Hi, we need a floor-standing palletizing robot arm with its own controller and a gripper for carton packs. It's for food and drink plants that still stack by hand at the end of the line. It has to carry 185 kg at the flange, gripper included, out to 3,143 mm from the axis the base turns on. I want one pack moved every 8 seconds, with a quarter turn between conveyor and pallet, and the base must reach half a turn either way. Packs are 190 to 240 mm across the grip and up to 120 kg a lift. They have to stay level all the way and land within ±1 mm of the same spot.

Base and controller together get 1.4 by 1.4 m of floor. The whole thing should stay under 2.2 tonnes so a plant's fork truck can place it. It runs indoors in cardboard dust, on 400 V three-phase at about 3 kW on average, with 6 bar air. The flange must be ISO 9409-1-125-6-M10, because customers swap grippers. If power or air fails, neither the arm nor the pack may drop. If the control runs away at full speed, the swing, the lift and the reach must still be stopped mechanically; repairs afterwards are acceptable. No single fault may defeat the emergency stop.

We plan 1,000 a year and want a factory cost under €38,000, complete. We're an ordinary robot builder: machining centres, lathes, grinding and gear cutting, sheet metal, welding, assembly and paint. Around us are iron and aluminium foundries, forges, die casters, extruders, plastics and rubber moulders, board makers and the usual drive and bearing suppliers.

## Design

**What the load and the cycle ask**

1. The shoulder axis sits 390 mm in front of the waist axis, so at full reach the load hangs 2,753 mm from it: 185 × 9.81 × 2.753 = 5,000 N·m. The arm's own weight, estimated at 420 kg with a mean lever of 1.14 m, adds 4,700 N·m. I use 9,700 N·m as a safe bound for either arm axis.
2. The waist turns about 3,200 kg·m² at full reach (estimate; the load alone is 185 × 3.143² = 1,830). With 12,000 N·m and 140°/s, a quarter turn takes at best 0.64 s plus 0.65 s of ramps. Two swings use at least 2.6 of the 8 seconds.

**An arm that keeps its weight at the shoulder**

3. An arm that slides out in one piece would be nearly 3 m long and stick out behind whenever it is drawn in. I choose a jointed one that folds: lower arm 1,220 mm, forearm 1,300 mm, flange 255 mm beyond the wrist pivot.
4. An elbow drive at the elbow would put 111 kg of motor and reducer there and cost the shoulder 111 × 9.81 × 1.21 = 1,300 N·m. So both drives face each other on the shoulder axis. One turns the lower arm. The other turns a 550 mm crank, which moves the forearm's equally long tail through a rear link.
5. The link loses its lever as the arm straightens. At 165° between the arms it is still 550 × sin 161° = 179 mm, and the load's 2,340 N·m becomes 13 kN in the link. I stop there, and the reach comes out right: 390 + 2,498 + 255 = 3,143 mm.

**Keeping packs level without a motor**

6. The load's static moment about the wrist pivot is 185 × 9.81 × 0.255 = 463 N·m. In the fastest swing, 18.8 m/s² on a load hung about 0.58 m below the pivot makes that some 1,500 N·m the other way. A driven tilt axis, even in the flange drive's size, would put about 27 kg of motor and reducer at the far end of the arm, and packs would be level only while the control works. Two rods and a bell crank at the elbow hold the wrist parallel to the turret instead. In that swing the highest rod force is about 9 kN, with the forearm 10° up, where the front rod's lever is 570 × sin 17° = 167 mm.

**Four axes, two motor sizes**

7. Three equal 5.5 kW, 40 N·m motors serve waist, shoulder and elbow, which helps the cost aim.
   - Waist: 28 and 116 teeth ahead of a hollow 37.34:1 reducer, 155:1 in all. 140°/s is 3,610 rpm; torque is 4,900 N·m rated, 12,000 peak.
   - Shoulder and elbow: 170:1, 3,970 rpm, 5,800 N·m rated, 16,000 peak. The reducers are rated 7,000 N·m, and their main bearings carry lower arm and crank.
   - Flange: 2 kW at 74:1. 305°/s is 3,780 rpm; torque is 500 N·m rated, 1,800 peak. A load of 185 kg at 0.5 m offset (46 kg·m²) still gets 39 rad/s².
8. The waist gears sit ahead of the reducer. Their 0.24 mm of tooth play is therefore only 0.24 / 145 / 37.34 × 3,143 = 0.14 mm at full reach.

**Iron near the base, aluminium beyond**

9. Lower arm, crank, turret and motor plates are ductile iron. The lower arm is a box about 208 by 235 mm with 14 mm walls; 16,000 N·m gives about 30 MPa at its openings, and with the notch about 70 at their edges. Forearm, bell crank, wrist housing, rear link and rods are A356. In iron of the same sections, the forearm would weigh 7.1 / 2.7 = 2.6 times as much.
10. All six small pivots share one set: a 50 mm journal and two 32010 tapered roller bearings, with a ground shim for the preload. Elbow and wrist use 32016 and 32013 on hollow shafts.

**Stopping a runaway**

11. Polyurethane buffers stand 1° past both ends of shoulder and elbow travel. The shoulder brings 1.9 kJ to two buffers of 1.7 kJ in front or one of 2.6 kJ behind; the elbow brings 1.4 kJ to one of 1.7 kJ. These estimates count the moving mass alone; a motor still pushing at its peak adds up to 16,000 × 0.022 / 0.252 = 1,400 J.
12. The waist must reach ±180°, so a fixed stop would block it. A dog pushes a 46 mm pin along a slot, which lets it run just past half a turn each way. A full-speed hit brings ½ × 3,200 × 2.44² = 9.5 kJ and bends the pin, which is then replaced.

**Base, cables and controller**

13. The pedestal is cast iron with a 630 mm rear arch, so the 600 mm cabinet stands between its legs and needs little floor of its own. A welded riser, 240 mm high, gives the cables room for a free loop that takes up the waist's twist.
14. Eleven cables rise through an 80 mm bore in the waist. The shoulder reducers have the motor shaft in their middle, so the wrist harness can't pass there. It climbs the rear rod under covers, then goes through the elbow shaft, the forearm and the wrist shaft.
15. A 13 kVA transformer draws 13,000 / (1.73 × 400) = 19 A, under the 20 A breaker. The stop board has two channels and drops two contactors in series, the brakes and the valve's supply.

**The gripper**

16. Two 63 mm cylinders pull the jaws together: 2 × 2,916 mm² × 0.6 MPa = 3,500 N. At an assumed friction of 0.4, two faces hold 2,800 N. A 120 kg pack asks 2,540 N at full speed and reach, and 2,900 N if the waist also brakes at its peak, so the heaviest packs need a gentler stop. An emergency stop isn't gentle and a thrown pack can hurt someone, so the clamp needs larger cylinders that hold twice as much: 2 × 2,900 / (2 × 0.4) = 7,250 N of squeeze. Shoulder and elbow brake in the same stop, so that figure must be checked with all axes braking. Jaws and guides must be worked out for it within the 185 kg, and real cartons must be shown to bear it. Check valves keep the grip when air or power goes.

**How the pieces are made**

- Large castings: sand cast, the hollow ones with cores. At 1,000 a year patterns pay, while die-casting tools of this size don't, and welded boxes would cost too many hours. They need draft, rounded corners and raised faces for machining. The lower arm's two bearing seats are ground in line.
- Gears: turned, hobbed, case hardened, ground.
- Shafts, pins, spacers, shims, tubes, flange: turned from bar or hollow bar; fits ground where they matter.
- Covers, cabinet, brackets: laser-cut and bent sheet.
- Riser: sawn box section and cut plate, welded, its seats machined afterwards.
- Gripper: laser-cut 6061 plate, milled and drilled, on a turned adapter.
- Caps pressed in rubber, grommets and pads die-cut, wrist liners turned from acetal.
- Waist stop: block and dog cut from bright flat bar, pin turned. Stop board: from a board maker.
- Bought: motors with brakes and encoders, reducers with flanges to our order, bearings, seals, buffers, cylinders, rails, rotary union, switchgear.

**Order of assembly and service**

1. Weld, machine and anchor the riser; bolt on the pedestal and waist stop.
2. Join waist reducer and turret, lower them on, and bolt from below.
3. Fit the elbow motor plate, then the crank between the cheeks. Bring in the lower arm and hold it in the hoist while the shoulder motor plate goes on from outside.
4. Fit the motors, then forearm, bell crank, rear rod and rear link.
5. Hang on the wrist, built on the bench; fit the front rod.
6. Draw in cables as their way is built; close covers, slide in the controller, bolt on the gripper.
7. Grease the reducers through nipples, and zero waist, shoulder and elbow with setting pins.

**Check against the brief**

- 185 kg: met on peak torque (9,700 against 16,000 N·m); pack and clamp make 120 + 50 = 170 kg. The bound exceeds the rated 5,800 N·m, so lasting work at full reach isn't shown: the mean torque over the cycle must be worked out, the drives enlarged if it is over their rating, and the result is to be tested.
- Reach 3,143 mm: met, 390 + 2,498 + 255. Half a turn either way: met, ±180° with the stop 1° beyond.
- 8 s cycle, ±1 mm: to be tested.
- Packs 190 to 240 mm: met, 170 to 270 mm between pads. 120 kg grip: missed when the waist brakes at its peak, 2,800 N against 2,900; with the larger cylinders, to be tested on real cartons with all axes braking.
- Level: the rods keep the flange parallel in every pose; its sag under load is to be tested.
- Floor: met, about 1,195 by 1,150 mm of 1,400 by 1,400.
- Mass: met by estimate, 1,820 kg of 2,200; to be weighed. Placing by fork truck: missed so far, as fork pockets or lifting points for the whole robot must still be added.
- 400 V: met, by the three-phase transformer at 19 A. 3 kW mean: to be tested.
- Flange: met, six M10 on a 125 mm circle, pilot 80 H7.
- 6 bar air: the grip is worked out without pressure loss; to be tested.
- Cardboard dust: lip seals and caps close the pivots, a gasket and filters the cabinet; to be tested.
- No drop: met for an arm at rest, as each arm brake holds 60 × 170 = 10,200 N·m. The linkage puts at most 185 × 9.81 × 1.3 = 2,360 N·m of load on either axis; with the whole arm's 4,700 that makes 7,060. Stopping from full speed and the check valves are to be tested.
- Runaway: missed at the ends of the angle between the two arms, where small buffers stop only a slow overrun. Missed too at shoulder and elbow if the motor keeps pushing: up to 1.9 + 1.4 = 3.3 kJ against 2.6 behind the shoulder, 1.4 + 1.4 = 2.8 kJ against 1.7 at the elbow, and in front of the shoulder, where the load's weight adds 185 × 9.81 × 1.22 × 0.022 / 0.252 = 190 J, 3.5 kJ against 2 × 1.7 = 3.4; the waist pin must be worked out with the motor still pushing at 12,000 N·m, then is to be tested. A motor that keeps pushing at its peak can overload any of the buffers. All of them, those between the arms included, must be sized for full speed, with moving mass, its weight, motor rotor and peak push together; how they fit in without cutting the reach has to be worked out. Castings may be overstressed locally and must be inspected.
- Emergency stop: two channels, to be tested; that no single fault defeats them needs a fault analysis of board, wiring, contactors and brakes first.
- Cost: not costed; a full costing against €38,000 is due before release. Shared motors, one pivot set and sand castings serve it.

Trade-offs I accept: no axis gives rated torque at top speed; the shoulder would need 5,800 × 2.44 = 14 kW from a 5.5 kW motor. The pivot bearings are sealed until overhaul.

Not accepted, and still open: the small buffers between the arms stop only a slow overrun, until full-speed ones replace them. Only the controller keeps the gripper off floor and riser; mechanical stops against that have to be worked out.

The model that follows still has the 63 mm cylinders and the weaker buffers, and lacks fork pockets or lifting points and stops that keep the gripper off floor and riser. It can't be released for building until all of this is changed.

design.py (build123d, millimetres) builds the pieces and their assembly, and ends with product, the parts list, where each made piece names the folder of its shop programs. Its other words: bodies: what moves as one, the first standing still; joins: how the copies of a body hold; joints: a tree, each at 0 in the pose drawn; stops: copies that meet at the end of a range; loops: pins that close a linkage; couples: gears, screws, belts and cables; cables: drawn only; order: each copy with the way it comes from, and how far; show: about six seconds of the product at work; stands: false if it is held, hung or bolted down; mounted: what a wall, door or bench holds; in_place: wound, tied or threaded where it sits; yearly: how many are made in a year; spec: the ratings, loads, sizes and flows of such a product; aside: pushed off its place meanwhile; drives: what moves each axis; tools: tool points with their payload; unit: two parts of one bought reducer or screw; tolerances: datums, sizes and fits that matter, by piece. Part 1 of 6:

FILE: design.py
"""Four-axis palletizing robot, 185 kg at 3,143 mm, with pedestal, controller, riser and carton clamp."""
import math
from functools import cache
from typing import NamedTuple

from build123d import *


# A link lies along its own X, its pivots run along its Z, and +Z is the robot's right-hand (near) side.
# An outline is a list of corners (x, y, fillet) and circles (x, y, radius, ROUND), anticlockwise.
ROUND = "round"


class Screws(NamedTuple):
    """One screwed joint. Each place lies on the tapped face, its Z toward the head, which bears at grip."""
    m: int
    length: float
    grip: float
    places: list
    standard: str = "ISO4762"

    @property
    def depth(self):
        return math.ceil(self.length - self.grip + 2 * PITCH[self.m])

    def moved(self, *frames):
        return self._replace(places=[frame * place for frame in frames for place in self.places])


class Dowels(NamedTuple):
    """Pins that clock a joint. Each place lies on the face that its pin is pressed into, from which it stands out by proud."""
    d: int
    length: float
    proud: float
    places: list

    moved = Screws.moved


def polar(r, angle):
    return r * math.cos(math.radians(angle)), r * math.sin(math.radians(angle))


def bolt_circle(d, count, z=0, start=0):
    return [Pos(*polar(d / 2, start + 360 * k / count), z) for k in range(count)]


def grid(xs, ys, z=0):
    return [Pos(x, y, z) for x in xs for y in ys]


def from_below(places):
    return [place * FLIP for place in places]


def between(screws, k=0):
    """The place on a bolt circle midway between screw k and the next."""
    a, b = (place.position for place in screws.places[k:k + 2])
    return [Rot(0, 0, Vector(a.X, a.Y).get_angle(Vector(b.X, b.Y)) / 2) * Pos(a)]


def on_rim(d, angle, z):
    return Rot(0, 0, angle) * Pos(d / 2, 0, z) * Rot(0, 90, 0)


def grease_ports(*places):
    return Screws(10, 8, 0, list(places))


FLIP = Rot(180, 0, 0)
SIDE = Rot(90, 0, 0)  # stands a link's plane upright
PITCH = {3: 0.5, 4: 0.7, 5: 0.8, 6: 1, 8: 1.25, 10: 1.5, 12: 1.75, 16: 2, 20: 2.5}
CLEARANCE = {3: 3.4, 4: 4.5, 5: 5.5, 6: 6.6, 8: 9, 10: 11, 12: 13.5, 16: 17.5, 20: 22}  # ISO 273 medium
CAP_HEAD = {3: (5.5, 2.5), 4: (7, 3), 5: (8.5, 4), 6: (10, 5), 8: (13, 6), 10: (16, 8), 12: (18, 10), 16: (24, 14), 20: (30, 17)}
BUTTON_HEAD = {3: (5.7, 2), 4: (7.6, 2.5), 5: (9.5, 3), 6: (10.5, 4), 8: (14, 5)}
CIRCLIP = {80: (2.5, 83.5, 2.65), 100: (3, 103.5, 3.15), 125: (2.5, 128.2, 2.7)}  # by bore: thick, groove's diameter and width
DRAFT, LEAD_IN, BLEND, PAD_BLEND, CAST_EDGE, EDGE_BREAK = 1.5, 1, 8, 2.5, 2, 0.5
SLIP, PLAY, PILOT_PLAY, CUP_PRESS, LIP_SQUEEZE = 0.02, 0.1, 0.2, 0.09, 1.4  # on the diameter
MOTOR_PILOT_PLAY = 0.05  # it sets a pinion's place
SEAL_LEAD = {62: (4, 5), 80: (4.5, 6), 95: (4.5, 6)}  # DIN 3760, by track: how much thinner its lead-in cone begins, and the cone's length
JOINT_DOWEL, DOWEL_LEAD, DOWEL_ROOM = (12, 24), 0.5, 2
STANDING = (Align.CENTER, Align.CENTER, Align.MIN)

# Axes and linkage
RISER_H, TURRET_Z = 240, 770
SHOULDER = (390, 340)  # from the waist axis and the turret's underside
ARM_L, FOREARM_L, CRANK_L, TAIL_ANGLE = 1220, 1300, 550, 176
TAIL = polar(CRANK_L, TAIL_ANGLE)
REAR_LEG, FRONT_LEG = polar(550, 150), polar(570, 27)
ROD_FOOT = (SHOULDER[0] + REAR_LEG[0], SHOULDER[1] + REAR_LEG[1])
WRIST_OUT, WRIST_DOWN = 255, 159
J1, J2, J3, J4 = -45, 23, -51, 45
J1_RANGE, J2_RANGE, J3_RANGE, J4_RANGE = (-180, 180), (-44, 100), (-126, 10), (-360, 360)
OVERRUN = 1  # degrees from a soft limit to its buffer
REAR_ROD_Z, FRONT_ROD_Z = -324, -210

# Small pivots, from the middle of the eye: two tapered roller bearings 32010
PIN_D, EYE_BORE, PIN_BEARING_W, PIN_TRACK, PIN_SEAL_W = 50, 80, 20, 62, 8
SNAP_T, EYE_HALF, PIN_SEAT, FORK_GAP, FORK_HALF, STUD_END = CIRCLIP[EYE_BORE][0], 38, 40, 44, 68, 114
PIN_CUP, PIN_LAND = 5, 56  # a cup's back; the largest abutment that clears a cone's cage
PIN_STACK, WASHER_D, WASHER_T = PIN_CUP + PIN_BEARING_W, 62, 12
EYE_SNAPS = (-PIN_CUP, PIN_CUP - SNAP_T)
PIN_SCREW = Screws(12, 35, WASHER_T + 1, [Pos(0, 0, -1)], "ISO10642")
CAP_T, CAP_SKIN, CAP_PLUG, CAP_SQUEEZE = 3, 2, 7, 2
CAP_GROOVE = (2.5, 3.5, 2.65)  # for a cap's bead: how far down the bore, how much larger than it, and how wide
PIVOT_CAP_D, WRIST_CAP_D, ELBOW_CAP_D = 105, 148, 168

# Elbow: four tapered roller bearings 32016
ELBOW_D, ELBOW_BORE, ELBOW_BEARING_W, ELBOW_TRACK, ELBOW_SEAL_W = 80, 125, 29, 95, 12
ELBOW_HOLLOW, ELBOW_RELIEF, TINE_SEAL_D, ELBOW_SNAP_T, CABLE_EDGE = 50, 13, 115, CIRCLIP[ELBOW_BORE][0], 4
FOREARM_HALF, TINE_IN, TINE_SEAT, TINE_OUT = 80, 88, 110, 160
BELL_Z, BELL_HALF, BELL_CUP, ELBOW_LAND, CAGE_ROOM = -220, 54, 7, 90, 6
BELL_SNAPS = (BELL_Z - BELL_CUP, BELL_Z + BELL_CUP - ELBOW_SNAP_T)
SHAFT_WINDOW, SHAFT_WINDOW_ANGLE, ELBOW_NUT, NUT_PITCH = (76, 34), 55, (ELBOW_D, 105, 15), 2
DOG_SCREW, DOG = Screws(10, 40, 0, [on_rim(160, SHAFT_WINDOW_ANGLE + 180, 54)]), (7, 5)  # clocks the shaft
DOG_HOLE_D = 9  # leaves the shaft room to be shimmed

# Wrist pivot: two tapered roller bearings 32013
WRIST_D, WRIST_BORE, WRIST_BEARING_W, WRIST_TRACK, WRIST_SEAL_W, WRIST_LAND = 65, 100, 23, 80, 12, 72
WRIST_EYE, WRIST_CUPS, WRIST_SHAFT_END, WRIST_SHAFT_HOLLOW, WRIST_SEAL_Z = (-58, 75), (-17, 7), 50, 45, 48
WRIST_SNAPS = (WRIST_CUPS[0], WRIST_CUPS[1] - CIRCLIP[WRIST_BORE][0])
SPANNER_HOLES, SPANNER_HOLE = bolt_circle(66, 2, WRIST_SHAFT_END), (5, 8)
WRIST_BOSS, WRIST_NUT_SEAT, WRIST_NUT = (-170, -60), -112, (WRIST_D, 85, 12)
WRIST_MOUTH, WRIST_SEAT = 110, (WRIST_EYE[0], WRIST_SEAL_Z + 2)  # the caps' bore, through which cup and seal pass freely to their seat
LINER_BORE, LINER_FLANGE, LINER_L = 40, (54, 4), 88
# Cored ways by which the leads reach both ends of the shaft: where each would cross the axis, and its slope
NEAR_WAY, FAR_WAY, FAR_WAY_TURN, LEAD_WAY = (83, -26), (-180, 40), Rot(0, 0, 8), (40, 17)

# Polyurethane buffers between steel plates, with an M10 stud: diameter and height. In the 22 mm that the links leave them, the large ones take 1.7 and 2.6 kJ.
BUFFER, REAR_BUFFER, ARM_BUFFER, BUFFER_STUD = (80, 50), (100, 50), (40, 40), 14
CHIN_ANGLE, CHIN_R = -63, 252  # where the lugs of lower arm and crank meet the buffers on the turret's chin
CHIN_FACE = Pos(*SHOULDER) * Rot(0, 0, CHIN_ANGLE) * Pos(CHIN_R, -BUFFER[1])

# Pedestal and riser
PEDESTAL_H = 660
PEDESTAL_LEVELS = [(0, -338, 505, 408), (585, -322, 290, 392), (PEDESTAL_H, -320, 286, 390)]  # height, rear, front, half width
PEDESTAL_WALL, PEDESTAL_ROOF, PEDESTAL_CORNER = 26, 30, 60
SIDE_ARCH = [(-105, -60, 0), (395, -60, 0), (165, 560, 50), (-95, 560, 50)]
FRONT_ARCH, REAR_ARCH = (540, 560), (630, 580)  # wide, high
LEG_HOLES, LEG_HOLE = [(-205, 170), (-205, 450)], (100, 66)
FEET, FOOT_Y, FOOT_T = [(-450, -70), (335, 545)], (258, 472), 40
FOOT_BOLT_X, FOOT_BOLT_Y = (-410, -110, 375, 505), 440
FOOT_SCREWS = Screws(20, 60, FOOT_T, grid(FOOT_BOLT_X, (-FOOT_BOLT_Y, FOOT_BOLT_Y)))
FOOT_DOWELS = Dowels(16, 60, FOOT_T, grid((sum(FEET[1]) / 2,), (-FOOT_BOLT_Y, FOOT_BOLT_Y)))
WAIST_PAD_D, WAIST_PAD_Z, PEDESTAL_HOLE = 440, (622, 671), 260
TABLE_RIB, TABLE_RIB_ANGLES, TABLE_RING, RING_BLEND = (22, 44), (0, 52, 90, 130, 180, 230, 270, 308), 402, 30  # thick and deep; the ring's mean diameter

# Waist reducer, from the turret's underside
WAIST_CASE_D, WAIST_CARRIER_D, WAIST_L, WAIST_PILOT, WAIST_HOLLOW = 480, 380, 105, 310, 94
WAIST_SLEEVE, WAIST_GEAR_PILOT, WAIST_GAP, WAIST_MOTOR_ANGLE = 134, 100, 10, 250
WAIST_BEARINGS = (350, 400, 20, (-60, -36))  # bore, outside, width, and the two faces of the pin ring between them
WAIST_CASE_SCREWS = Screws(12, 50, 30, from_below(p for p in bolt_circle(450, 24, 0, 10) if (p.position - Vector(*polar(225, WAIST_MOTOR_ANGLE))).length > 1))
WAIST_CARRIER_SCREWS = Screws(16, 70, TURRET_Z - WAIST_L - WAIST_PAD_Z[0], from_below(bolt_circle(320, 16, -WAIST_L)))
WAIST_CASE_DOWEL, WAIST_CARRIER_DOWEL = Dowels(*JOINT_DOWEL, 10, from_below(between(WAIST_CASE_SCREWS, 11))), Dowels(*JOINT_DOWEL, 10, between(WAIST_CARRIER_SCREWS))
WAIST_SETTING = WAIST_CASE_DOWEL._replace(places=[Pos(*polar(255, 150))])  # holes in the turret's rim and the table, in line at the waist's zero
WAIST_DRAIN = grease_ports(on_rim(WAIST_CASE_D, 122.5, -79))
WAIST_GEAR_SCREWS = Screws(6, 35, 24, bolt_circle(120, 12, 12))
WAIST_TUBE_SCREWS = Screws(6, 16, 6, from_below(bolt_circle(110, 4, -WAIST_L, 45)))
WAIST_MODULE, WAIST_TEETH, WAIST_GEAR_Z, WAIST_RATIO = 2.5, (28, 116), (12, 42), 37.34
WAIST_MOTOR_AT, WAIST_MOTOR_Z = polar(WAIST_MODULE * sum(WAIST_TEETH) / 2, WAIST_MOTOR_ANGLE), 150
WAIST_TUBE_D, WAIST_TUBE_BORE, WAIST_TUBE_FLANGE, WAIST_TUBE_Z = 90, 80, (126, 6), (-WAIST_L - 6, 78)
WAIST_SEAL, WAIST_SEAL_Z = (110, 12), 75

# Turret
TURRET_D, TURRET_RIM, DECK_D, DECK_Z, GEAR_ROOM_H = 540, 42, 360, 72, 50
CHEEK_IN, CHEEK_OUT, CHEEK_BORE, CHEEK_FREE, PLATE_OUT, ROD_FOOT_BOSS = 212, 260, 320, 140, 282, 104
NEAR_CHEEK = [(-40, 8, 8), (310, 8, 40), (400, 76, 60), (545, 105, 50), (*SHOULDER, 258, ROUND), (128, 250, 80), (60, 120, 50), (33, 106, 8), (18, 130, 8), (-40, 130, 8)]
FAR_CHEEK = [(-135, 8, 10), (290, 8, 60), (494, 58, 30), (*SHOULDER, 208, ROUND), (255, 522, 100), (62, 522, 25), (*ROD_FOOT, 68, ROUND), (-68, 330, 200)]
BRACKET_WINDOW = [(62, 165, 30), (225, 165, 40), (168, 300, 120), (180, 410, 35), (124, 410, 25), (62, 342, 30)]
BRACKET_POCKETS = [[(55, 440, 10), (190, 440, 10), (228, 498, 10), (55, 498, 10)],
                   [(-52, 400, 10), (35, 400, 10), (35, 505, 10), (0, 545, 10), (-100, 530, 10)],
                   [(-104, 34, 8), (-46, 34, 8), (-46, 215, 7), (-66, 215, 7)]]
BRACKET_POCKET_DEPTH, HARNESS_SLOT = 18, (11, 139, 106, 74)  # x, z, high, wide
CHIN_FLANGE = [(355, 124, 12), (355, 98, 12), (392, 102, 14), (392, 76, 14)]  # along the chin's back, it steadies the cheeks
CHIN = [(150, 8, 0), (295, 8, 40), *((*tuple((CHIN_FACE * Pos(x, 0)).position)[:2], 3) for x in (44, -44)), *CHIN_FLANGE, (290, 36, 30), (150, 36, 0)]
CHIN_BLEND, MOTOR_PAD_BLEND = 10, 60  # into the cheeks
# A gusset ties the chin to the far cheek, and runs out into it with a blend at its toe and along its top
CHIN_GUSSET = [(-50, -CHEEK_IN - 4, 0), (55, -CHEEK_IN - 4, 0), (55, -CHEEK_IN, 0), (24, -CHEEK_IN, 46), (-2, -155, 0), (-50, -155, 0)]
GUSSET_HALF, GUSSET_BLEND = 28, 16
GUSSET_SECTION = [(-48, -CHEEK_IN, 0), (-48, -CHEEK_IN - 4, 0), (GUSSET_HALF, -CHEEK_IN - 4, 0), (GUSSET_HALF, -150, 0), (-GUSSET_HALF, -150, 0), (-GUSSET_HALF, -CHEEK_IN, GUSSET_BLEND)]
REAR_PAD, REAR_PAD_HALF, REAR_PAD_RIB = [(-52, -40, 10), (84, -140, 0), (84, 24, 0), (60, 0, 20), (-52, 0, 4)], 56, 36  # the rear buffer's seat, on two ribs
SERVICE_HOLES = Screws(12, 12, 0, [*(Pos(x, 2 - CHEEK_OUT, z) * SIDE for x, z in ((-118, 66), (10, 22))),
                                   Pos(115, CHEEK_OUT - 2, 48) * SIDE * FLIP])  # for the user's cable clamps
INDEX_PLATE, INDEX_T = Pos(40, CHEEK_OUT - 2, 0) * Rot(0, 0, 180) * SIDE, 3
INDEX_OUTLINE = [(-85, -20, 5), (-55, -20, 2), (-55, -30, 3), (-5, -30, 3), (-5, -20, 2), (85, -20, 5), (85, 28, 5), (-85, 28, 5)]
INDEX_SCREWS = Screws(6, 12, INDEX_T, grid((-20, 20, 60), (16,)), "ISO7380")

# Shoulder reducers, from the arm's middle plane
REDUCER_END, REDUCER_FLANGE, CARRIER_FACE = 80, (165, 195), 210
REDUCER_BODY_D, REDUCER_PILOT, REDUCER_D, CARRIER_D, PILOT_L, SHOULDER_RATIO = 314, 330, 395, 300, 20, 170
SHOULDER_BEARINGS = (250, 294, 20, (113, 150))
REDUCER_SCREWS = Screws(12, 50, 30, bolt_circle(364, 24, REDUCER_FLANGE[0]))
CARRIER_SCREWS = Screws(16, 90, PLATE_OUT - CARRIER_FACE - 4, bolt_circle(266, 16, CARRIER_FACE, 11.25))
NEAR_PLATE_D, FAR_PLATE_D, PLATE_RECESS, GREASE_ROOM_D, GREASE_ROOF = 490, 400, 5, 226, 32
NEAR_PLATE_SCREWS = Screws(16, 35, 11, bolt_circle(446, 12, CHEEK_OUT, 15))
FAR_PLATE_SCREWS = Screws(16, 35, 11, bolt_circle(360, 16, CHEEK_OUT))
CASE_DOWEL, CARRIER_DOWEL = Dowels(*JOINT_DOWEL, 10, between(REDUCER_SCREWS)), Dowels(*JOINT_DOWEL, 8, from_below(between(CARRIER_SCREWS)))
NEAR_PLATE_DOWEL, FAR_PLATE_DOWEL = Dowels(*JOINT_DOWEL, 10, between(NEAR_PLATE_SCREWS, 5)), Dowels(*JOINT_DOWEL, 10, between(FAR_PLATE_SCREWS, 7))
# With the forearm level and the lower arm upright, a setting pin goes through plate and cheek into the open end of each case's dowel hole.
NEAR_PLATE_HOLES, FAR_PLATE_HOLES = (dowel._replace(places=dowel.places + CASE_DOWEL.moved(Pos(0, 0, CHEEK_OUT - REDUCER_FLANGE[0]) * Rot(0, 0, zero)).places)
                                     for dowel, zero in ((NEAR_PLATE_DOWEL, TAIL_ANGLE), (FAR_PLATE_DOWEL, 90)))
ARM_DRAIN, GREASE_WAY_D = grease_ports(on_rim(REDUCER_D, 97.5, sum(REDUCER_FLANGE) / 2)), 6


class Motor(NamedTuple):
    """An AC servo motor, from its flange face: heights are the ends of flange, stator, brake and cap."""
    frame: float
    pilot: float
    shaft: tuple
    key: tuple
    heights: tuple
    screws: Screws

    def draw_screw(self, length, grip):
        """Draws a gear onto the shaft."""
        return Screws(8, length, grip, [Pos(0, 0, -self.shaft[1]) * FLIP])


AXIS_MOTOR = Motor(174, 114.3, (35, 79), (10, 3.3), (18, 170, 215, 270), Screws(12, 35, 18, bolt_circle(200, 4, 0, 45)))
WRIST_MOTOR = Motor(130, 110, (24, 40), (8, 3.3), (12, 105, 138, 178), Screws(8, 25, 12, bolt_circle(145, 4, 0, 45)))

DRAW_SCREW, SHAFT_SHOULDER = AXIS_MOTOR.draw_screw(120, 104), (8, 6)  # the shoulder's step on the diameter, and how far it stands out

# Lower arm
HUB_D, ARM_HUB_END, ARM_WALL, HUB_RELIEF = 398, 40, 14, 412
HUB_BLEND = 12  # where lower arm and crank leave their hubs
ARM_RELIEF, ARM_RELIEF_BLEND = 474, 32  # the box stands back from the crank's hub, and runs into its own hub's end outside the rim
ARM_PROFILE = [(40, -160, 30), (975, -160, 250), (ARM_L, 0, 80, ROUND), (740, 48, 900), (40, 48, 30)]
ARM_PLAN = [(-50, -150, 0), (215, -150, 120), (380, -110, 120), (790, -110, 120), (930, -155, 120), (1350, -155, 0),
            (1350, 155, 0), (1060, 155, 400), (670, 125, 400), (-50, 125, 0)]
ARM_ROOM, ARM_FORK = [(130, -160, 28), (1008, -158, 50), (1008, 48, 35), (195, 48, 35), (195, -45, 60)], 1010
ARM_WINDOWS, ARM_WINDOW = (390, 590, 790), (105, 66)
FRONT_LUG_ANGLE, FRONT_LUG_Z = CHIN_ANGLE - (90 - J2_RANGE[1] - OVERRUN), (-136, 38)
FRONT_LUG = [(*polar(190, FRONT_LUG_ANGLE), 6), (*polar(300, FRONT_LUG_ANGLE), 8), (222, -206, 15), (245, -146, 6)]
REAR_LUG, REAR_LUG_Z = (212, 318, 120), (-172, -96)  # from, to, high
ARM_BUFFERS = Screws(10, BUFFER_STUD, 0, [Pos(935, -157, z) * SIDE for z in (-32, 32)] + [Pos(900, 56, z) * SIDE * FLIP for z in (-32, 32)])
TURRET_BUFFERS = Screws(10, BUFFER_STUD, 0, [
    *(SIDE * CHIN_FACE * Pos(0, 0, sum(FRONT_LUG_Z) / 2 + z) * SIDE * FLIP for z in (-48, 48)),
    SIDE * Pos(*SHOULDER) * Rot(0, 0, 90 - J2_RANGE[0] + OVERRUN) * Pos(sum(REAR_LUG[:2]) / 2, REAR_LUG[2] + REAR_BUFFER[1], sum(REAR_LUG_Z) / 2) * SIDE])

# Crank
CRANK_FLOOR = 50
CRANK_PROFILE = [(60, 10, 20), (300, 10, 300), (CRANK_L, 0, 58, ROUND), (430, 118, 200), (60, 150, 20)]
CRANK_PLAN = [(0, 38, 0), (222, 38, 30), (400, -62, 80), (650, -62, 0), (650, 62, 0), (340, 62, 80), (175, 150, 60), (0, 150, 0)]
CRANK_POCKETS = [([(212, 34, 12), (300, 34, 12), (300, 106, 12), (185, 116, 12)], 62), ([(320, 27, 12), (405, 4, 12), (405, 96, 12), (320, 104, 12)], 20)]
FORK_DEPTH, FORK_BOSS, FORK_PAD = 120, 124, 70
# Past the elbow's range the far tine lands on a post on the turret's deck, or a lug on the hub meets the chin
CRANK_AT_STOP, CRANK_POST_D = polar(CRANK_L, J3_RANGE[1] + OVERRUN + TAIL_ANGLE), 90
CRANK_LUG_TURN, CRANK_LUG_Z = Rot(0, 0, CHIN_ANGLE - (J3_RANGE[0] - OVERRUN + TAIL_ANGLE)), (134, 162, 190)  # the web's faces, and the head's end
CRANK_LUG_WEB, CRANK_LUG_HEAD = [(180, 4, 6), (286, 4, 6), (286, 50, 20), (70, 176, 4)], [(212, 0, 6), (292, 0, 6), (292, 56, 6), (212, 56, 6)]
CRANK_BUFFERS = Screws(10, BUFFER_STUD, 0, [
    Pos(SHOULDER[0] + CRANK_AT_STOP[0] - 10, (FORK_GAP + FORK_HALF) / 2, SHOULDER[1] + CRANK_AT_STOP[1] - 67 - BUFFER[1]),
    SIDE * CHIN_FACE * Pos(0, 0, sum(CRANK_LUG_Z[::2]) / 2) * SIDE * FLIP])

# Rear link
LINK_PROFILE = [(0, 0, 55, ROUND), (265, 65, 220), (965, 65, 220), (ARM_L, 0, 55, ROUND), (965, 203, 260), (265, 203, 260)]
LINK_PLAN = [(-80, -27, 0), (125, -27, 100), (250, -44, 100), (970, -44, 100), (1095, -27, 100), (1300, -27, 0),
             (1300, 27, 0), (1095, 27, 100), (970, 44, 100), (250, 44, 100), (125, 27, 100), (-80, 27, 0)]
LINK_POCKETS = [[(92, 7, 10), (262, 84, 235), (570, 84, 12), (570, 184, 12), (270, 184, 240), (58, 72, 10)],
                [(615, 84, 12), (968, 84, 235), (1130, 7, 10), (1163, 72, 10), (960, 184, 240), (615, 184, 12)]]
LINK_WEB, LINK_EYE = 26, 118

# Forearm
FOREARM_PROFILE = [(*TAIL, 58, ROUND), (-420, 50, 90), (-378, 48, 18), (-358, 24, 22), (-320, 24, 22), (-298, 46, 18), (-150, 46, 70), (0, 0, 80, ROUND),
                   (165, -12, 60), (205, 128, 90), (1075, -72, 400), (FOREARM_L, 0, 71, ROUND), (1120, 71, 300), (240, 312, 500), (-205, 308, 330)]
FOREARM_PLAN = [(-650, -62, 0), (-400, -62, 300), (-105, -77, 300), (115, -77, 300), (1150, -51, 300), (1400, -51, 0),
                (1400, 71, 0), (450, 71, 300), (115, 77, 300), (-105, 77, 300), (-400, 62, 300), (-650, 62, 0)]
FOREARM_WALL, FOREARM_BOSS, TAIL_FORK_ANGLE = 16, 116, 200
FOREARM_ROOM = [(-410, 50, 35), *FOREARM_PROFILE[6:11], (1235, -71, 35), (1235, 71, 35), *FOREARM_PROFILE[12:], (-440, 168, 35)]
FOREARM_WINDOWS, FOREARM_WINDOW, FOREARM_SLOPE = [(480, 156), (700, 100), (920, 45)], (95, 52), -14
HATCH, HATCH_PAD = Pos(1140, 86, 10) * Rot(-90, 0, 0), (124, 60)
HATCH_OPENING, HATCH_SCREWS = (74, 42), Screws(5, 12, 3, grid((-50, 50), (0,)), "ISO7380")
BOOT_NECK, BOOT_BODY = (26, 30, -4), (32, 26, 40)  # where the harness parts into four leads: diameter, from, to; wide, long, high
HATCH_BRACKET, HATCH_BRACKET_H = HATCH * Pos(-2, 0) * FLIP * Rot(0, 0, 90), HATCH.position.Y - BOOT_NECK[0] / 2
CROWN_PAD, CROWN_HOLES = 36, Screws(10, 12, 0, [Pos(x, 320) * SIDE * FLIP for x in (30, 180)])  # for lifting eyes

# Bell crank
BELL_PROFILE = [(0, 0, 118, ROUND), (*FRONT_LEG, 62, ROUND), (0, 128, 110), (*REAR_LEG, 56, ROUND)]
BELL_PLAN = [(-600, -270, 0), (620, -270, 0), (620, -130, 0), (400, -130, 150), (150, -170, 150), (-220, -170, 150), (-440, -194, 150), (-600, -194, 0)]
BELL_ROOM = [BELL_PROFILE[0], (335, 77, 25), (355, 260, 25), BELL_PROFILE[2], (-412, 308, 25), (-462, 196, 25)]
BELL_WALL, BELL_WINDOWS, BELL_WINDOW, BELL_FORK_ANGLE = 14, (175, 268), (66, 34), -15
BELL_SLOT, BELL_SLOT_HALF = [(165, -45, 8), (440, -45, 12), (440, 190, 12), (385, 190, 12), (146, -16, 8)], 27  # room for the front rod while the crank's buffer gives
BELL_POCKET = [(110, 112, 10), (400, 222, 10), (388, 248, 10), (96, 146, 10)]
BELL_RECESS = [(-432, 200, 14), (-140, -16, 14), (-72, 132, 14), (-392, 280, 14)]
BELL_HUB, BELL_FRONT_BOSS, BELL_REAR_BOSS, BELL_REAR_FACE = 200, 134, 120, -190
BELL_CAP_Z = FRONT_ROD_Z + FORK_HALF + 18

# Levelling rods
ROD_HALF, ROD_WEB, ROD_FLANGE, FRONT_ROD_RIB = 21, 14, 12, 200  # a cross rib stands this far from each eye
REAR_ROD_DEPTH, REAR_ROD_EYE, FRONT_ROD_DEPTH, FRONT_ROD_EYE = 66, 132, 52, 112

# Wrist housing
WRIST_DECK, WRIST_FRAME, WRIST_PIN_BOSS, WRIST_MOTOR_PAD = (-85, -15), (-164, -110), 84, 170
WRIST_PROFILE = [(0, 0, 74, ROUND), (60, -80, 20), (335, -80, 15), (350, -30, 40), (*FRONT_LEG, 52, ROUND), (90, 62, 80)]
WRIST_WINDOWS = [[(345, 40, 12), (456, 180, 18), (420, 210, 20), (345, 172, 16)], [(135, 32, 10), (280, 32, 14), (280, 134, 14), (135, 54, 8)]]
HORN_RECESS, HORN_RECESS_DEPTH = [(240, 44, 8), (352, 44, 8), (400, 110, 8), (400, 198, 8), (240, 112, 8)], 12  # the strut lies back between the horn's two flanges
WRIST_POCKETS, WRIST_POCKET = (130, 208, 286), (58, 62, 30)
DECK_SIDE = [(0, -100, 0), (450, -100, 0), (450, WRIST_DECK[1], 0), (95, WRIST_DECK[1], 40), (0, 80, 0)]  # its neck is solid, and rises into the pivot's boss
NECK_BLEND = 4
WRIST_EYE_HOLES, MOTOR_NOSE_D = Screws(8, 12, 0, bolt_circle(112, 6, WRIST_FRAME[1] + 3)).moved(SIDE * Pos(*FRONT_LEG)), 176
WRIST_MODULE, WRIST_TEETH, WRIST_GEAR_Z, WRIST_RATIO = 2, (43, 87), (19, 39), 36.75
WRIST_MOTOR_ANGLE, WRIST_MOTOR_TURN = -74, 135
WRIST_MOTOR_AT = polar(WRIST_MODULE * sum(WRIST_TEETH) / 2, WRIST_MOTOR_ANGLE)

# Wrist reducer, from the housing's underside
WRIST_CASE_D, WRIST_CARRIER_D, WRIST_L, WRIST_PILOT, WRIST_HOLLOW, WRIST_ROOM_H = 250, 150, 52, 190, 43, 45
WRIST_SLEEVE, WRIST_GEAR_PILOT, WRIST_GAP, WRIST_BEARINGS = 72, 48, 5, (136, 170, 12, (-27, -18))
WRIST_CASE_SCREWS = Screws(10, 35, 18, from_below(bolt_circle(224, 12, 0, WRIST_MOTOR_ANGLE)[2:-1]))
WRIST_CASE_DOWEL, WRIST_DRAIN = Dowels(8, 20, 8, from_below(between(WRIST_CASE_SCREWS))), grease_ports(on_rim(WRIST_CASE_D, 181, -37))
WRIST_GEAR_SCREWS = Screws(5, 25, 15, bolt_circle(62, 6, WRIST_GEAR_Z[0]))
WRIST_TUBE_D, WRIST_TUBE_BORE, WRIST_TUBE_FLANGE, WRIST_TUBE_Z, WRIST_SEAL = 40, 22, (68, 3.9), (-WRIST_L, 73), (52, 7)
WRIST_TUBE_SEAT = Pos(0, 0, WRIST_TUBE_FLANGE[1] + PLAY - WRIST_L) * FLIP
TUBE_DOWEL = Dowels(4, 10, 3.5, [WRIST_TUBE_SEAT * Pos(29, 0)])
UNION_PAD, UNION_EARS, UNION_FLOAT = (70, 5), (104, 16), 2  # the faced pad's diameter and height; the rotor's end clearance to the tube
UNION, UNION_SIZE, UNION_SCREWS = Pos(WRIST_OUT, 0, WRIST_DECK[1] + UNION_PAD[1]), (64, 80, 42), Screws(5, 12, 4, grid((-44, 44), (0,)))  # diameter, height, rotor
UNION_BEARING = (50, 10, 24)  # diameter, from, to
UNION_PINS, UNION_PIN = bolt_circle(32, 2, WRIST_TUBE_Z[1]), (4, 8)
FLANGE_D, FLANGE_PILOT, FLANGE_CIRCLE = 160, 80, 125  # ISO 9409-1-125-6-M10
FLANGE_LIP, FLANGE_BORE, TOOL_DOWEL = 3, 32, Dowels(10, 20, 10, from_below(bolt_circle(FLANGE_CIRCLE, 1)))
FLANGE_T = WRIST_DOWN + WRIST_DECK[0] - WRIST_L
FLANGE_SCREWS = Screws(10, 25, 11, from_below(bolt_circle(106, 12, FLANGE_T, 15)))
FLANGE_DOWEL = Dowels(6, 16, 7, between(FLANGE_SCREWS, 1))
TOOL_SCREWS = Screws(10, 40, 28, from_below(bolt_circle(FLANGE_CIRCLE, 6, 0, 30)))


class Cover(NamedTuple):
    """A cable cover of hat section along X, on the face z = 0 of its frame; harness is the height at which that runs."""
    length: float
    width: float
    height: float
    harness: float
    stations: tuple
    frame: Location
    under: float = 0

    @property
    def screws(self):
        y = self.width / 2 + COVER_BRIM - 6
        return Screws(5, 12, COVER_T + self.under, grid(self.stations, (-y, y), -self.under), "ISO7380")


COVER_T, COVER_BRIM = 1.5, 15
GROMMET_T, GROMMET_HOLE, GROMMET_SLIT = 10, 22, 2
SILL_COVER = Cover(190, 52, 48, 25, (-80, 0, 80), Pos(150, CHEEK_OUT - 3, 110) * SIDE * FLIP)
CORNER_COVER, CORNER_REACH = SILL_COVER._replace(length=104, stations=(-25, 35), frame=Pos(0, CHEEK_OUT - 3, 136) * SIDE * FLIP * Rot(0, 0, -90)), 54
CORNER_SCREWS = CORNER_COVER.screws._replace(places=CORNER_COVER.screws.places[::2])
# A loop cover grips the harness well back from the pivot and slants it outward, under a flared tongue
LOOP_COVER, LOOP_TONGUE, LOOP_GRIP = Cover(90, 52, 60, 42, (-35, -5, 15, 35), Pos(0, CHEEK_OUT - 3, 235) * SIDE * FLIP * Rot(0, 0, -90)), (100, 28), 300
ROD_COVER = Cover(ARM_L - 2 * (LOOP_GRIP + LOOP_COVER.length + 1), 33, 31, 15, (-195, 195), Pos(ARM_L / 2, 0, -ROD_HALF) * FLIP)
ROD_ENDS = [LOOP_COVER._replace(frame=ROD_COVER.frame * Rot(0, 0, turn) * Pos((ARM_L - LOOP_COVER.length) / 2 - LOOP_GRIP, 0)) for turn in (0, 180)]
ROD_PAD = (200, LOOP_GRIP + LOOP_COVER.length + 3, 90)  # from, to, wide
HOOD_ANGLE, HOOD_FACET, GUIDE_T, GUIDE_HOLE = 134, 44, 2, 110
ELBOW_HOOD = Cover(160, 110, 84, 64, (-40, 40), Pos(0, 0, BELL_Z - BELL_HALF - GUIDE_T) * Rot(0, 0, HOOD_ANGLE) * FLIP, GUIDE_T)
GUIDE_PLATE = [(0, 0, 116, ROUND), (-10, 132, 40), (-395, 298, 10), (-425, 200, 10)]

# Places of the drives on turret and wrist housing
NEAR_DRIVE = SIDE * Pos(*SHOULDER)
FAR_DRIVE = NEAR_DRIVE * Rot(0, 180, 0)
WAIST_MOTOR = Pos(*WAIST_MOTOR_AT, WAIST_MOTOR_Z) * Rot(0, 0, -90)
MOTOR_PAD_HALF, MOTOR_PAD_FOOT = AXIS_MOTOR.frame / 2 + 6, 20
WRIST_DRIVE = Pos(WRIST_OUT, 0, WRIST_DECK[0])
WRIST_MOTOR_PLACE = Pos(WRIST_OUT, 0, WRIST_DECK[1]) * Pos(*WRIST_MOTOR_AT) * Rot(0, 0, WRIST_MOTOR_TURN)
PINION_ROOM_D, PILOT_DEPTH, BACKLASH = 108, 8, 0.12
WAIST_DATUM_D, WRIST_DATUM_D = 104, 48  # the tubes' holes are cut with the reducers' pilots, and the motors' pilots are set out from them
WAIST_PINION, WRIST_PINION = (56, 34, 134, 16), (42, 22, 46, 11)  # hub diameter, face width, length, depth of the washer's recess
PINION_WASHER = (CLEARANCE[8], 46, 5)
WAIST_PINION_SCREW, WRIST_PINION_SCREW = (motor.draw_screw(screw, length + SHAFT_SHOULDER[1] - motor.shaft[1] - recess + PINION_WASHER[2])
                                          for motor, screw, (_, _, length, recess) in ((AXIS_MOTOR, 65, WAIST_PINION), (WRIST_MOTOR, 20, WRIST_PINION)))
# Grease goes in on each drive's motor side, and through gears and main bearings to the drain in the reducer's case; the vents are open only while it first fills.
TURRET_INLET, INLET_WALL = grease_ports(Pos(WAIST_MOTOR_AT[0], 2 - CHEEK_OUT, 80) * SIDE), 37
TURRET_VENTS = grease_ports(*(Pos(*polar(125, angle), DECK_Z) for angle in (135, 0)))
TIE_BRACKET, TIE_BRACKET_T, TIE = (20, 24, 54, 30), 3, (7.6, 1.5, 18)  # wide, foot, high, tongue; a tie's width, thickness and place
TIE_BRACKETS = [Pos(x, y, DECK_Z) * Rot(0, 0, turn) for x, y, turn in ((-115, -34, 103), (17, 115, 0), (50, -140, 180), (-10, 115, 0))]  # three motors, harness
TIE_BRACKET_SCREW = Screws(6, 12, TIE_BRACKET_T, [Pos(0, -15)])
POWER_CABLE_D, ENCODER_CABLE_D, BRAKE_CABLE_D, HARNESS_D, BOND_D = 20, 7, 7, 24, 5
EARTH_WASHER_T, EARTH_LUG_T = 0.7, 1
EARTH_SCREW = Screws(6, 12, EARTH_WASHER_T + EARTH_LUG_T, [Pos()])
TURRET_EARTH, WRIST_EARTH = Pos(110, 45, DECK_Z) * Rot(0, 0, 180), Pos(205, 25, WRIST_DECK[1]) * Rot(0, 0, 180)
PLATE_GREASE = grease_ports(*(Pos(*polar(101, angle), PLATE_OUT) for angle in (180, 90)))  # inlet and vent
INLET_BOSS = (30, 5)
WRIST_INLET = grease_ports(WRIST_DRIVE * Pos(*WRIST_MOTOR_AT) * on_rim(MOTOR_NOSE_D + 2 * INLET_BOSS[1], 235, 32))
WRIST_VENTS = grease_ports(*(UNION * Pos(*polar(76, angle), -UNION_PAD[1]) for angle in (180, 10)))
JUNCTION, JUNCTION_BOX = Pos(210, 88, WRIST_DECK[1]), (170, 40, 80)
JUNCTION_SCREWS = Screws(5, 12, 4, grid((-93, 93), (0,)))
O_RING_CORD, WAIST_O_RING, CARRIER_O_RING, MOTOR_O_RING, WRIST_O_RING = 3, 330, 236, 118, 196  # bores

# Holes by which the castings are screwed to the machine's table
CLAMP_D = 8.5
TURRET_CLAMPS, BRACKET_CLAMPS, CHIN_CLAMPS = [(215, 62), (305, 72)], [(-10, 470), (100, 470)], [(278, side * y) for side in (-1, 1) for y in (90, 130, 170)]
TURRET_LUGS, LUG_SPAN = [(SHOULDER[0], 598.5, 1), (SHOULDER[0], 548.5, -1), (100, 522.5, -1)], (220, 248)  # stubs of the lugs that it stands on
ARM_CLAMPS = [(0, 110), (0, -110), (1070, -40)]
CRANK_CLAMPS = [(-50, 100), (-50, -100), (365, 60)]
LINK_CLAMPS = [(170, 90), (550, 134), (1060, 90)]
FOREARM_CLAMPS = [*((x, y) for x in (-55, 105) for y in (130, 265)), (1195, 30)]
BELL_CLAMPS = [(-330, 185), (165, 45), (300, 140)]
WRIST_CLAMPS, DECK_CLAMP = [(312, 20), (312, 115), (169, 16)], (135, 96)
ROD_CLAMP = 130  # from each eye

# Riser: box sections between foot plates and two seat bars
RISER_BEAM, RISER_X, RISER_Y, RISER_FOOT, RISER_SEAT, RISER_CAP_T = (150, 200, 6), (-470, 560), 405, (200, 260, 15), (1010, 130, 25), 5
RISER_STATIONS = (RISER_X[0] + 110, RISER_X[1] - 110)
ANCHOR_HOLES = grid((-60, 60), (90,))

# Waist stop: a dog under the turret pushes a pin along the slot of a block on a faced ledge, so that the waist ends just past half a turn either way
STOP_R, STOP_BLOCK, STOP_LEDGE, LEDGE_ROOT = 370, (220, 140, 35), (250, 160, 66), 420
WAIST_STOP = Pos(-STOP_R, 0, PEDESTAL_H + 4) * Rot(0, 0, 90)
STOP_PIN, STOP_FOOT, STOP_PLAY = (46, 100), (80, 18), 0.5  # diameter and height of stem and foot
STOP_SCREWS = Screws(16, 60, STOP_BLOCK[2], grid((-80, 0, 80), (-55, 55)))
WAIST_DOG, DOG_BAR, DOG_KEY = Pos(STOP_R, 0, 14) * FLIP, (110, 50, 40), 12  # the bar lies this deep in a slot
DOG_PAD, DOG_SLOT = (130, 110, 64), (162, DOG_BAR[1] + PLAY)
WAIST_DOG_SCREWS = Screws(20, 45, 19, grid((-34, 34), (0,)))
STOP_TRAVEL = round((STOP_PIN[0] + DOG_BAR[1]) / 2 + STOP_R * math.radians(OVERRUN))

# Controller cabinet, from the middle of its inner lower edge
CABINET, CABINET_SIZE, CABINET_T = Pos(-120, 0, FOOT_T), (470, 600, 500), 2
DOOR_RIM, DOOR_GAP, DOOR_FACE, GASKET = 32, 6, -CABINET_SIZE[0] - 6, (12, 6, 3)  # the gasket's width, free thickness and overhang
BRACKET, BRACKET_T = (80, 50, 90), 3  # long, foot, high
BRACKET_PLACES = [Pos(-395, 0, FOOT_T) * Rot(0, 0, turn) * Pos(0, CABINET_SIZE[1] / 2, 0) for turn in (0, 180)]
LEDGE_SCREWS = Screws(8, 16, BRACKET_T, grid((-22, 22), (32,)))


def on_floor(x, y):
    return Pos(x, y, CABINET_T)


def on_back(y, z):
    return Pos(-CABINET_T, y, z) * Rot(0, -90, 0)


def on_side(side, x, z):
    return Pos(x, side * (CABINET_SIZE[1] / 2 - CABINET_T), z) * Rot(90 * side, 0, 0)


def on_door(y, z):
    return Pos(DOOR_FACE + CABINET_T, y, z) * Rot(0, 90, 0)


OUTSIDE = Pos(0, 0, -CABINET_T) * FLIP  # from a wall's inner face to its outer


class Unit(NamedTuple):
    """A bought unit that stands on a wall and is screwed on through it."""
    size: tuple
    place: Location
    wall: float = CABINET_T

    @property
    def screws(self):
        x, y = self.size[0] / 2 - 12, self.size[1] / 2 - 12
        places = grid((-x, x), (-y, y)) if min(self.size[:2]) > 110 else [Pos(-x, -y), Pos(x, y)]
        return Screws(6, 16 if self.wall < 5 else 30, self.wall, from_below(places), "ISO7380")


TRANSFORMER = Unit((230, 420, 215), on_floor(-185, 0))
FUSE_BLOCK = Unit((90, 100, 75), on_floor(-352, 75))
CONTACTORS = [Unit((80, 55, 95), on_floor(-352, y)) for y in (-40, -150)]
AMPLIFIER, HEAT_SINK = Unit((240, 420, 150), on_back(0, 350)), (170, 340, 55)  # its sink stands out through the wall
COMPUTER = Unit((220, 240, 80), on_side(1, -320, 330))
POWER_SUPPLY = Unit((180, 110, 70), on_side(1, -350, 120))
RESISTOR = Unit((440, 76, 110), on_back(255, 255) * OUTSIDE)
BATTERY_BOX = Unit((150, 76, 75), on_back(-255, 380) * OUTSIDE)
AIR_UNIT = Unit((150, 110, 75), on_back(115, 110) * OUTSIDE)
ROBOT_SOCKET, SOCKET_WINDOW = Unit((190, 170, 100), on_back(-195, 120) * OUTSIDE), (60, 130, 52)
WAIST_LOOP_Z = -90  # below the pedestal's feet, where the cables turn up toward the waist
BREAKER = Unit((85, 80, 130), Pos(-410, 165, CABINET_SIZE[2] - CABINET_T) * FLIP)  # hangs from the roof, so that the door carries no mains
HANDLE, HANDLE_D = on_door(165, 430), 60
FAN, OUTLET = (Unit((204, 204, 22), on_door(-40, z) * OUTSIDE) for z in (130, 370))
FAN_WINDOW, FAN_SCREWS = (177, 177, 68), Screws(4, 12, CABINET_T, from_below(grid((-95, 95), (-95, 95))), "ISO7380")
STOP_BUTTON, BUTTON_D, MAINS_GLAND, GLAND_D, MAINS_D = on_door(-200, 420), 22, on_side(1, -410, 35), 25, 18
CELL_SOCKETS, CELL_SOCKET = [on_floor(x, -235) for x in (-420, -365)], (25, 75)  # pendant; operator box and gate; height inside and out
EARTH_STUDS, EARTH_STUD_SIZE = [on_floor(-440, 235), on_door(230, 300)], (6, 16)
STANDOFF_L, DOOR_LUG, DOOR_STANDOFF_D = 12, (24, 26, 36), 8.7  # a lug's width, foot and height
DOOR_LUGS = [on_side(side, DOOR_FACE + STANDOFF_L, z) * Rot(0, 0, -90) for side in (-1, 1) for z in (18, CABINET_SIZE[2] - 18)]
DOOR_STANDOFF = Pos(0, CABINET_T, 24) * SIDE
DOOR_SCREWS = Screws(6, 12, CABINET_T, [lug * DOOR_STANDOFF * Pos(0, 0, STANDOFF_L) for lug in DOOR_LUGS], "ISO7380")
BOARD_SIZE, BOARD_CORNER = (220, 120, 1.6), 3
BOARD = on_side(-1, -320, 300) * Pos(0, 0, STANDOFF_L - CABINET_T)
BOARD_SCREWS = Screws(3, 6, BOARD_SIZE[2], grid(range(-104, 105, 52), (-54, 54)), "ISO7380")
BOARD_TERMINALS = {"J1": (-26, -50), "J2": (-78, -50), "J3": (-78, 50), "J4": (-26, 50), "J5": (15, 50), "J6": (37, 50), "J7": (67, 50),
                   "J8": (89, -50), "J9": (26, -50), "J10": (67, -50), "J11": (89, 50)}

# Carton clamp, from the tool flange; it closes along X
ADAPTER_L, ADAPTER_NECK, ADAPTER_BORE, ADAPTER_SPIGOT, ADAPTER_FOOT, ADAPTER_PORT = 140, 100, 50, 6, (180, 18), (24, -85)
CLAMP_PLATE, CLAMP_TOP = (410, 560, 20), -ADAPTER_L
CLAMP_UNDER = CLAMP_TOP - CLAMP_PLATE[2]
CLAMP_SCREWS = Screws(10, 35, CLAMP_PLATE[2], from_below(bolt_circle(156, 6, CLAMP_TOP)))
CLAMP_DOWELS = Dowels(8, 20, 10, [Rot(0, 0, 15) * place for place in CLAMP_SCREWS.places[::3]])
JAW_X, JAW_T, JAW_W, JAW_END, JAW_STROKE = 140, 10, 540, -640, 100
JAW_RIB, RIB_T, JAW_RIBS, JAW_PAD, PAD_CORNER = (50, 16, 400), 20, (-150, 0, 150), (520, 300, 5), 12
CARRIAGE, GUIDE_SEAT, SEAT_ROOM = (15, CLAMP_PLATE[0] / 2), 1.5, 4  # rails and blocks lie against the shoulders of milled seats
PLATE_CHAMFER = GUIDE_SEAT + EDGE_BREAK  # the seats run out into it
RAIL, RAIL_X, RAIL_Y, GUIDE_H, GUIDE_BLOCK, BLOCK_X = (300, 20, 17.5), 50, (-200, 200), 30, (76, 44, 25), (45, 145)  # size 20
FIXED_JAW_TOP, MOVING_JAW_TOP = CLAMP_UNDER, CLAMP_UNDER + 2 * GUIDE_SEAT - GUIDE_H - CLAMP_PLATE[2]
FIXED_RIBS, MOVING_RIBS = ([Rot(0, 0, turn) * Pos(JAW_X + JAW_T, y, top) * SIDE for y in JAW_RIBS] for turn, top in ((180, FIXED_JAW_TOP), (0, MOVING_JAW_TOP)))
RIB_SCREWS = Screws(10, 35, 9, [Pos(x, 0) * SIDE * FLIP for x in (11, 39)])
RIB_DOWEL = Dowels(6, 16, 6, [Pos(JAW_RIB[0] / 2, 0) * SIDE * FLIP])
JAW_SCREWS = Screws(8, 25, JAW_T, [Pos(0, y) * Rot(0, -90, 0) for y in (-50, -110)], "ISO7380")
RAIL_SCREWS = Screws(5, 25, 9, grid(range(-120, 121, 60), (0,)))
BLOCK_SCREWS = Screws(5, 25, CLAMP_PLATE[2] - GUIDE_SEAT, grid((-18, 18), (-16, 16), GUIDE_H))
RAIL_PLACES = from_below(grid((RAIL_X,), RAIL_Y, CLAMP_UNDER + GUIDE_SEAT))
RAIL_HOLES = [(place.position.X, place.position.Y) for place in RAIL_SCREWS.moved(*RAIL_PLACES).places]
BLOCK_PLACES = from_below(Pos(x, y, CLAMP_UNDER + GUIDE_SEAT) for y in RAIL_Y for x in BLOCK_X)
CYLINDER, CYLINDER_Y, CYLINDER_Z = (63, 16, 78, JAW_STROKE + 49), (-75, 75), -255  # ISO 21287: bore, rod, square, length

CYLINDER_PLACES = [Pos(-JAW_X, y, CYLINDER_Z) * Rot(0, 90, 0) * Rot(0, 0, math.copysign(90, -y)) for y in CYLINDER_Y]  # their ports face each other
CYLINDER_SCREWS = Screws(8, 20, JAW_T, from_below(grid((-28.25, 28.25), (-28.25, 28.25))))
PISTON_SCREWS, COUPLING = Screws(10, 20, JAW_T, [Pos(0, 0, 2 * JAW_X)]), (40, 24)
COUPLING_STUD = Screws(10, 14, 0, [Pos(0, 0, 2 * JAW_X - COUPLING[1])])
TERMINAL_BOX = Unit((92, 160, 95), Pos(-140, 35, CLAMP_TOP), CLAMP_PLATE[2])
TERMINAL_SCREWS = TERMINAL_BOX.screws._replace(places=from_below(grid((34,), (-65, 65))))
VALVE = Unit((110, 60, 45), Pos(110, -146, CLAMP_TOP), CLAMP_PLATE[2])
HOSE_HOLES, HOSE_HOLE_D = [(-124, -168), (-100, -138), (-100, 150)], 16
PORT, FITTING = (9.73, 0.907, 6), (26, 14, 20)  # G1/8: diameter, pitch, length; a fitting's height, and its branch's height and length
CYLINDER_PORTS = [on_rim(CYLINDER[2], 0, z) * Rot(0, 0, swivel) for z, swivel in ((9, 180), (CYLINDER[3] - 8, 90))]

# ---------------------------------------------------------------- features

def tangents(wheels):
    """The outward normal of each straight between one circle and the next."""
    return [(b - a).normalized().rotate(Axis.Z, -math.degrees(math.acos((ra - rb) / (b - a).length)))
            for (a, ra), (b, rb) in zip(wheels, wheels[1:] + wheels[:1])]


def outline(points, inset=0.0, z=0.0):
    """A face of straights and tangent arcs, drawn in by inset all round."""
    normals, corners = tangents([(Vector(x, y), r if kind else 0) for x, y, r, *kind in points]), []
    for (x, y, r, *kind), before, after in zip(points, normals[-1:] + normals, normals):
        centre, mitre = Vector(x, y, z), (before + after) / (1 + before.dot(after) + 1e-12)
        if not kind:
            r = math.copysign(r, before.cross(after).Z)
            if r == 0 or r * (r - inset) <= 0:
                r = inset
            centre -= mitre * r
        corners.append((centre + before * (r - inset), Vector(-before.Y, before.X), centre + after * (r - inset)))
    edges = []
    for (start, way, end), following in zip(corners, corners[1:] + corners[:1]):
        if (end - start).length > 1e-6:
            edges.append(Edge.make_tangent_arc(start, way, end))
        edges.append(Edge.make_line(end, following[0]))
    return Face(Wire(edges))


def oblong(x0, x1, y0, y1, r):
    return [(x0, y0, r), (x1, y0, r), (x1, y1, r), (x0, y1, r)]


def lean(height):
    return abs(height) * math.tan(math.radians(DRAFT))


def sharp_edges(solid):
    """The edges at which two faces meet at more than 30 degrees."""
    normals = {}
    for face in solid.faces():
        for edge in face.edges():
            normals.setdefault(edge, []).append(face.normal_at(edge @ 0.5))
    return [edge for edge, pair in normals.items() if len(pair) == 2 and pair[0].get_angle(pair[1]) > 30]


def slab(points, z0, z1, parting=0, edge=0, inset=0):
    """An outline from z0 to z1, drafted away from the parting, with its outer edges rounded."""
    widest = min(max(parting, z0), z1)
    solid = Solid.make_loft([outline(points, inset + lean(z - widest), z).outer_wire() for z in sorted({z0, widest, z1})], ruled=True)
    return solid.fillet(edge, [e for e in sharp_edges(solid) if abs(e.center().Z - widest) > 0.01]) if edge else solid


def across(points, inset=0, reach=900):
    """An outline in X and Z, run through along Y."""
    return Solid.extrude(Pos(0, reach, 0) * SIDE * outline(points, inset), (0, -2 * reach, 0))


def sculpted(profile, plan, edge, parting=0, wall=0):
    """The drafted body that has this side profile and this plan, with its edges rounded; with wall, the cored room inside it."""
    zs = [z for _, z, _ in plan]
    solid = (slab(profile, min(zs) - 5, max(zs) + 5, parting, inset=wall) & across(plan, wall)).solid()
    return solid.fillet(edge, sharp_edges(solid))


def turned(profile, at=(0, 0)):
    """A solid of revolution about Z from (diameter, z) corners."""
    return Pos(*at) * Solid.revolve(Face(Wire.make_polygon([(d / 2, 0, z) for d, z in profile])), 360, Axis.Z)


def boss(d, z0, z1, at=(0, 0), parting=0, edge=0):
    """A round boss, d across where it is nearest the parting and drafted away from it."""
    widest = min(max(parting, z0), z1)
    solid = turned([(0, z0), *((d - 2 * lean(z - widest), z) for z in sorted({z0, widest, z1})), (0, z1)], at)
    return solid.fillet(edge, [e for e in sharp_edges(solid) if abs(e.center().Z - widest) > 0.01]) if edge else solid


def cone_pad(d, z0, z1, stock, at=(0, 0)):
    """A low pad whose flank is cast at 45 degrees, so that facing it at z1, to d across, leaves no sharp edge."""
    return turned([(0, z0), (d + 2 * (z1 - z0), z0), (d - 2 * stock, z1 + stock), (0, z1 + stock)], at)


def bore(d, z0, z1, at=(0, 0), lead=(0, 0)):
    """A machined bore, with lead-in chamfers at its lower and upper mouth."""
    low = [(d + 2 * lead[0], z0), (d, z0 + lead[0])] if lead[0] else [(d, z0)]
    high = [(d, z1 - lead[1]), (d + 2 * lead[1], z1)] if lead[1] else [(d, z1)]
    return turned([(0, z0), *low, *high, (0, z1)], at)


def window(size, place, length):
    """An oval opening along the Z of its place."""
    long, wide = size
    oval = [((wide - long) / 2, 0, wide / 2, ROUND), ((long - wide) / 2, 0, wide / 2, ROUND)]
    return place * Solid.extrude(outline(oval), (0, 0, length))


def cut(*solids):
    add(list(solids), mode=Mode.SUBTRACT)


def blend(casting, radius, *bosses):
    """Adds bosses to a casting, each with a fillet round its foot."""
    for solid in bosses:
        add(solid)
        fillet(casting.edges(Select.NEW), radius)


def rims(solid, *places):
    """The outlines of the flat faces that lie at these places and look along their Z."""
    return [face.outer_wire() for face in solid.faces().filter_by(GeomType.PLANE)
            if any(face.normal_at().dot(plane.z_dir) > 0.9999 and abs(plane.to_local_coords(face.center()).Z) < 0.001 for plane in map(Plane, places))]


def break_edges(piece, *places, size=EDGE_BREAK):
    """Chamfers the outlines of the cut faces that a hand can meet."""
    chamfer([edge for rim in rims(piece.part, *places) for edge in rim.edges()], size)


def both_sides(z0, z1):
    return [Pos(0, 0, z0) * FLIP, Pos(0, 0, z1)]
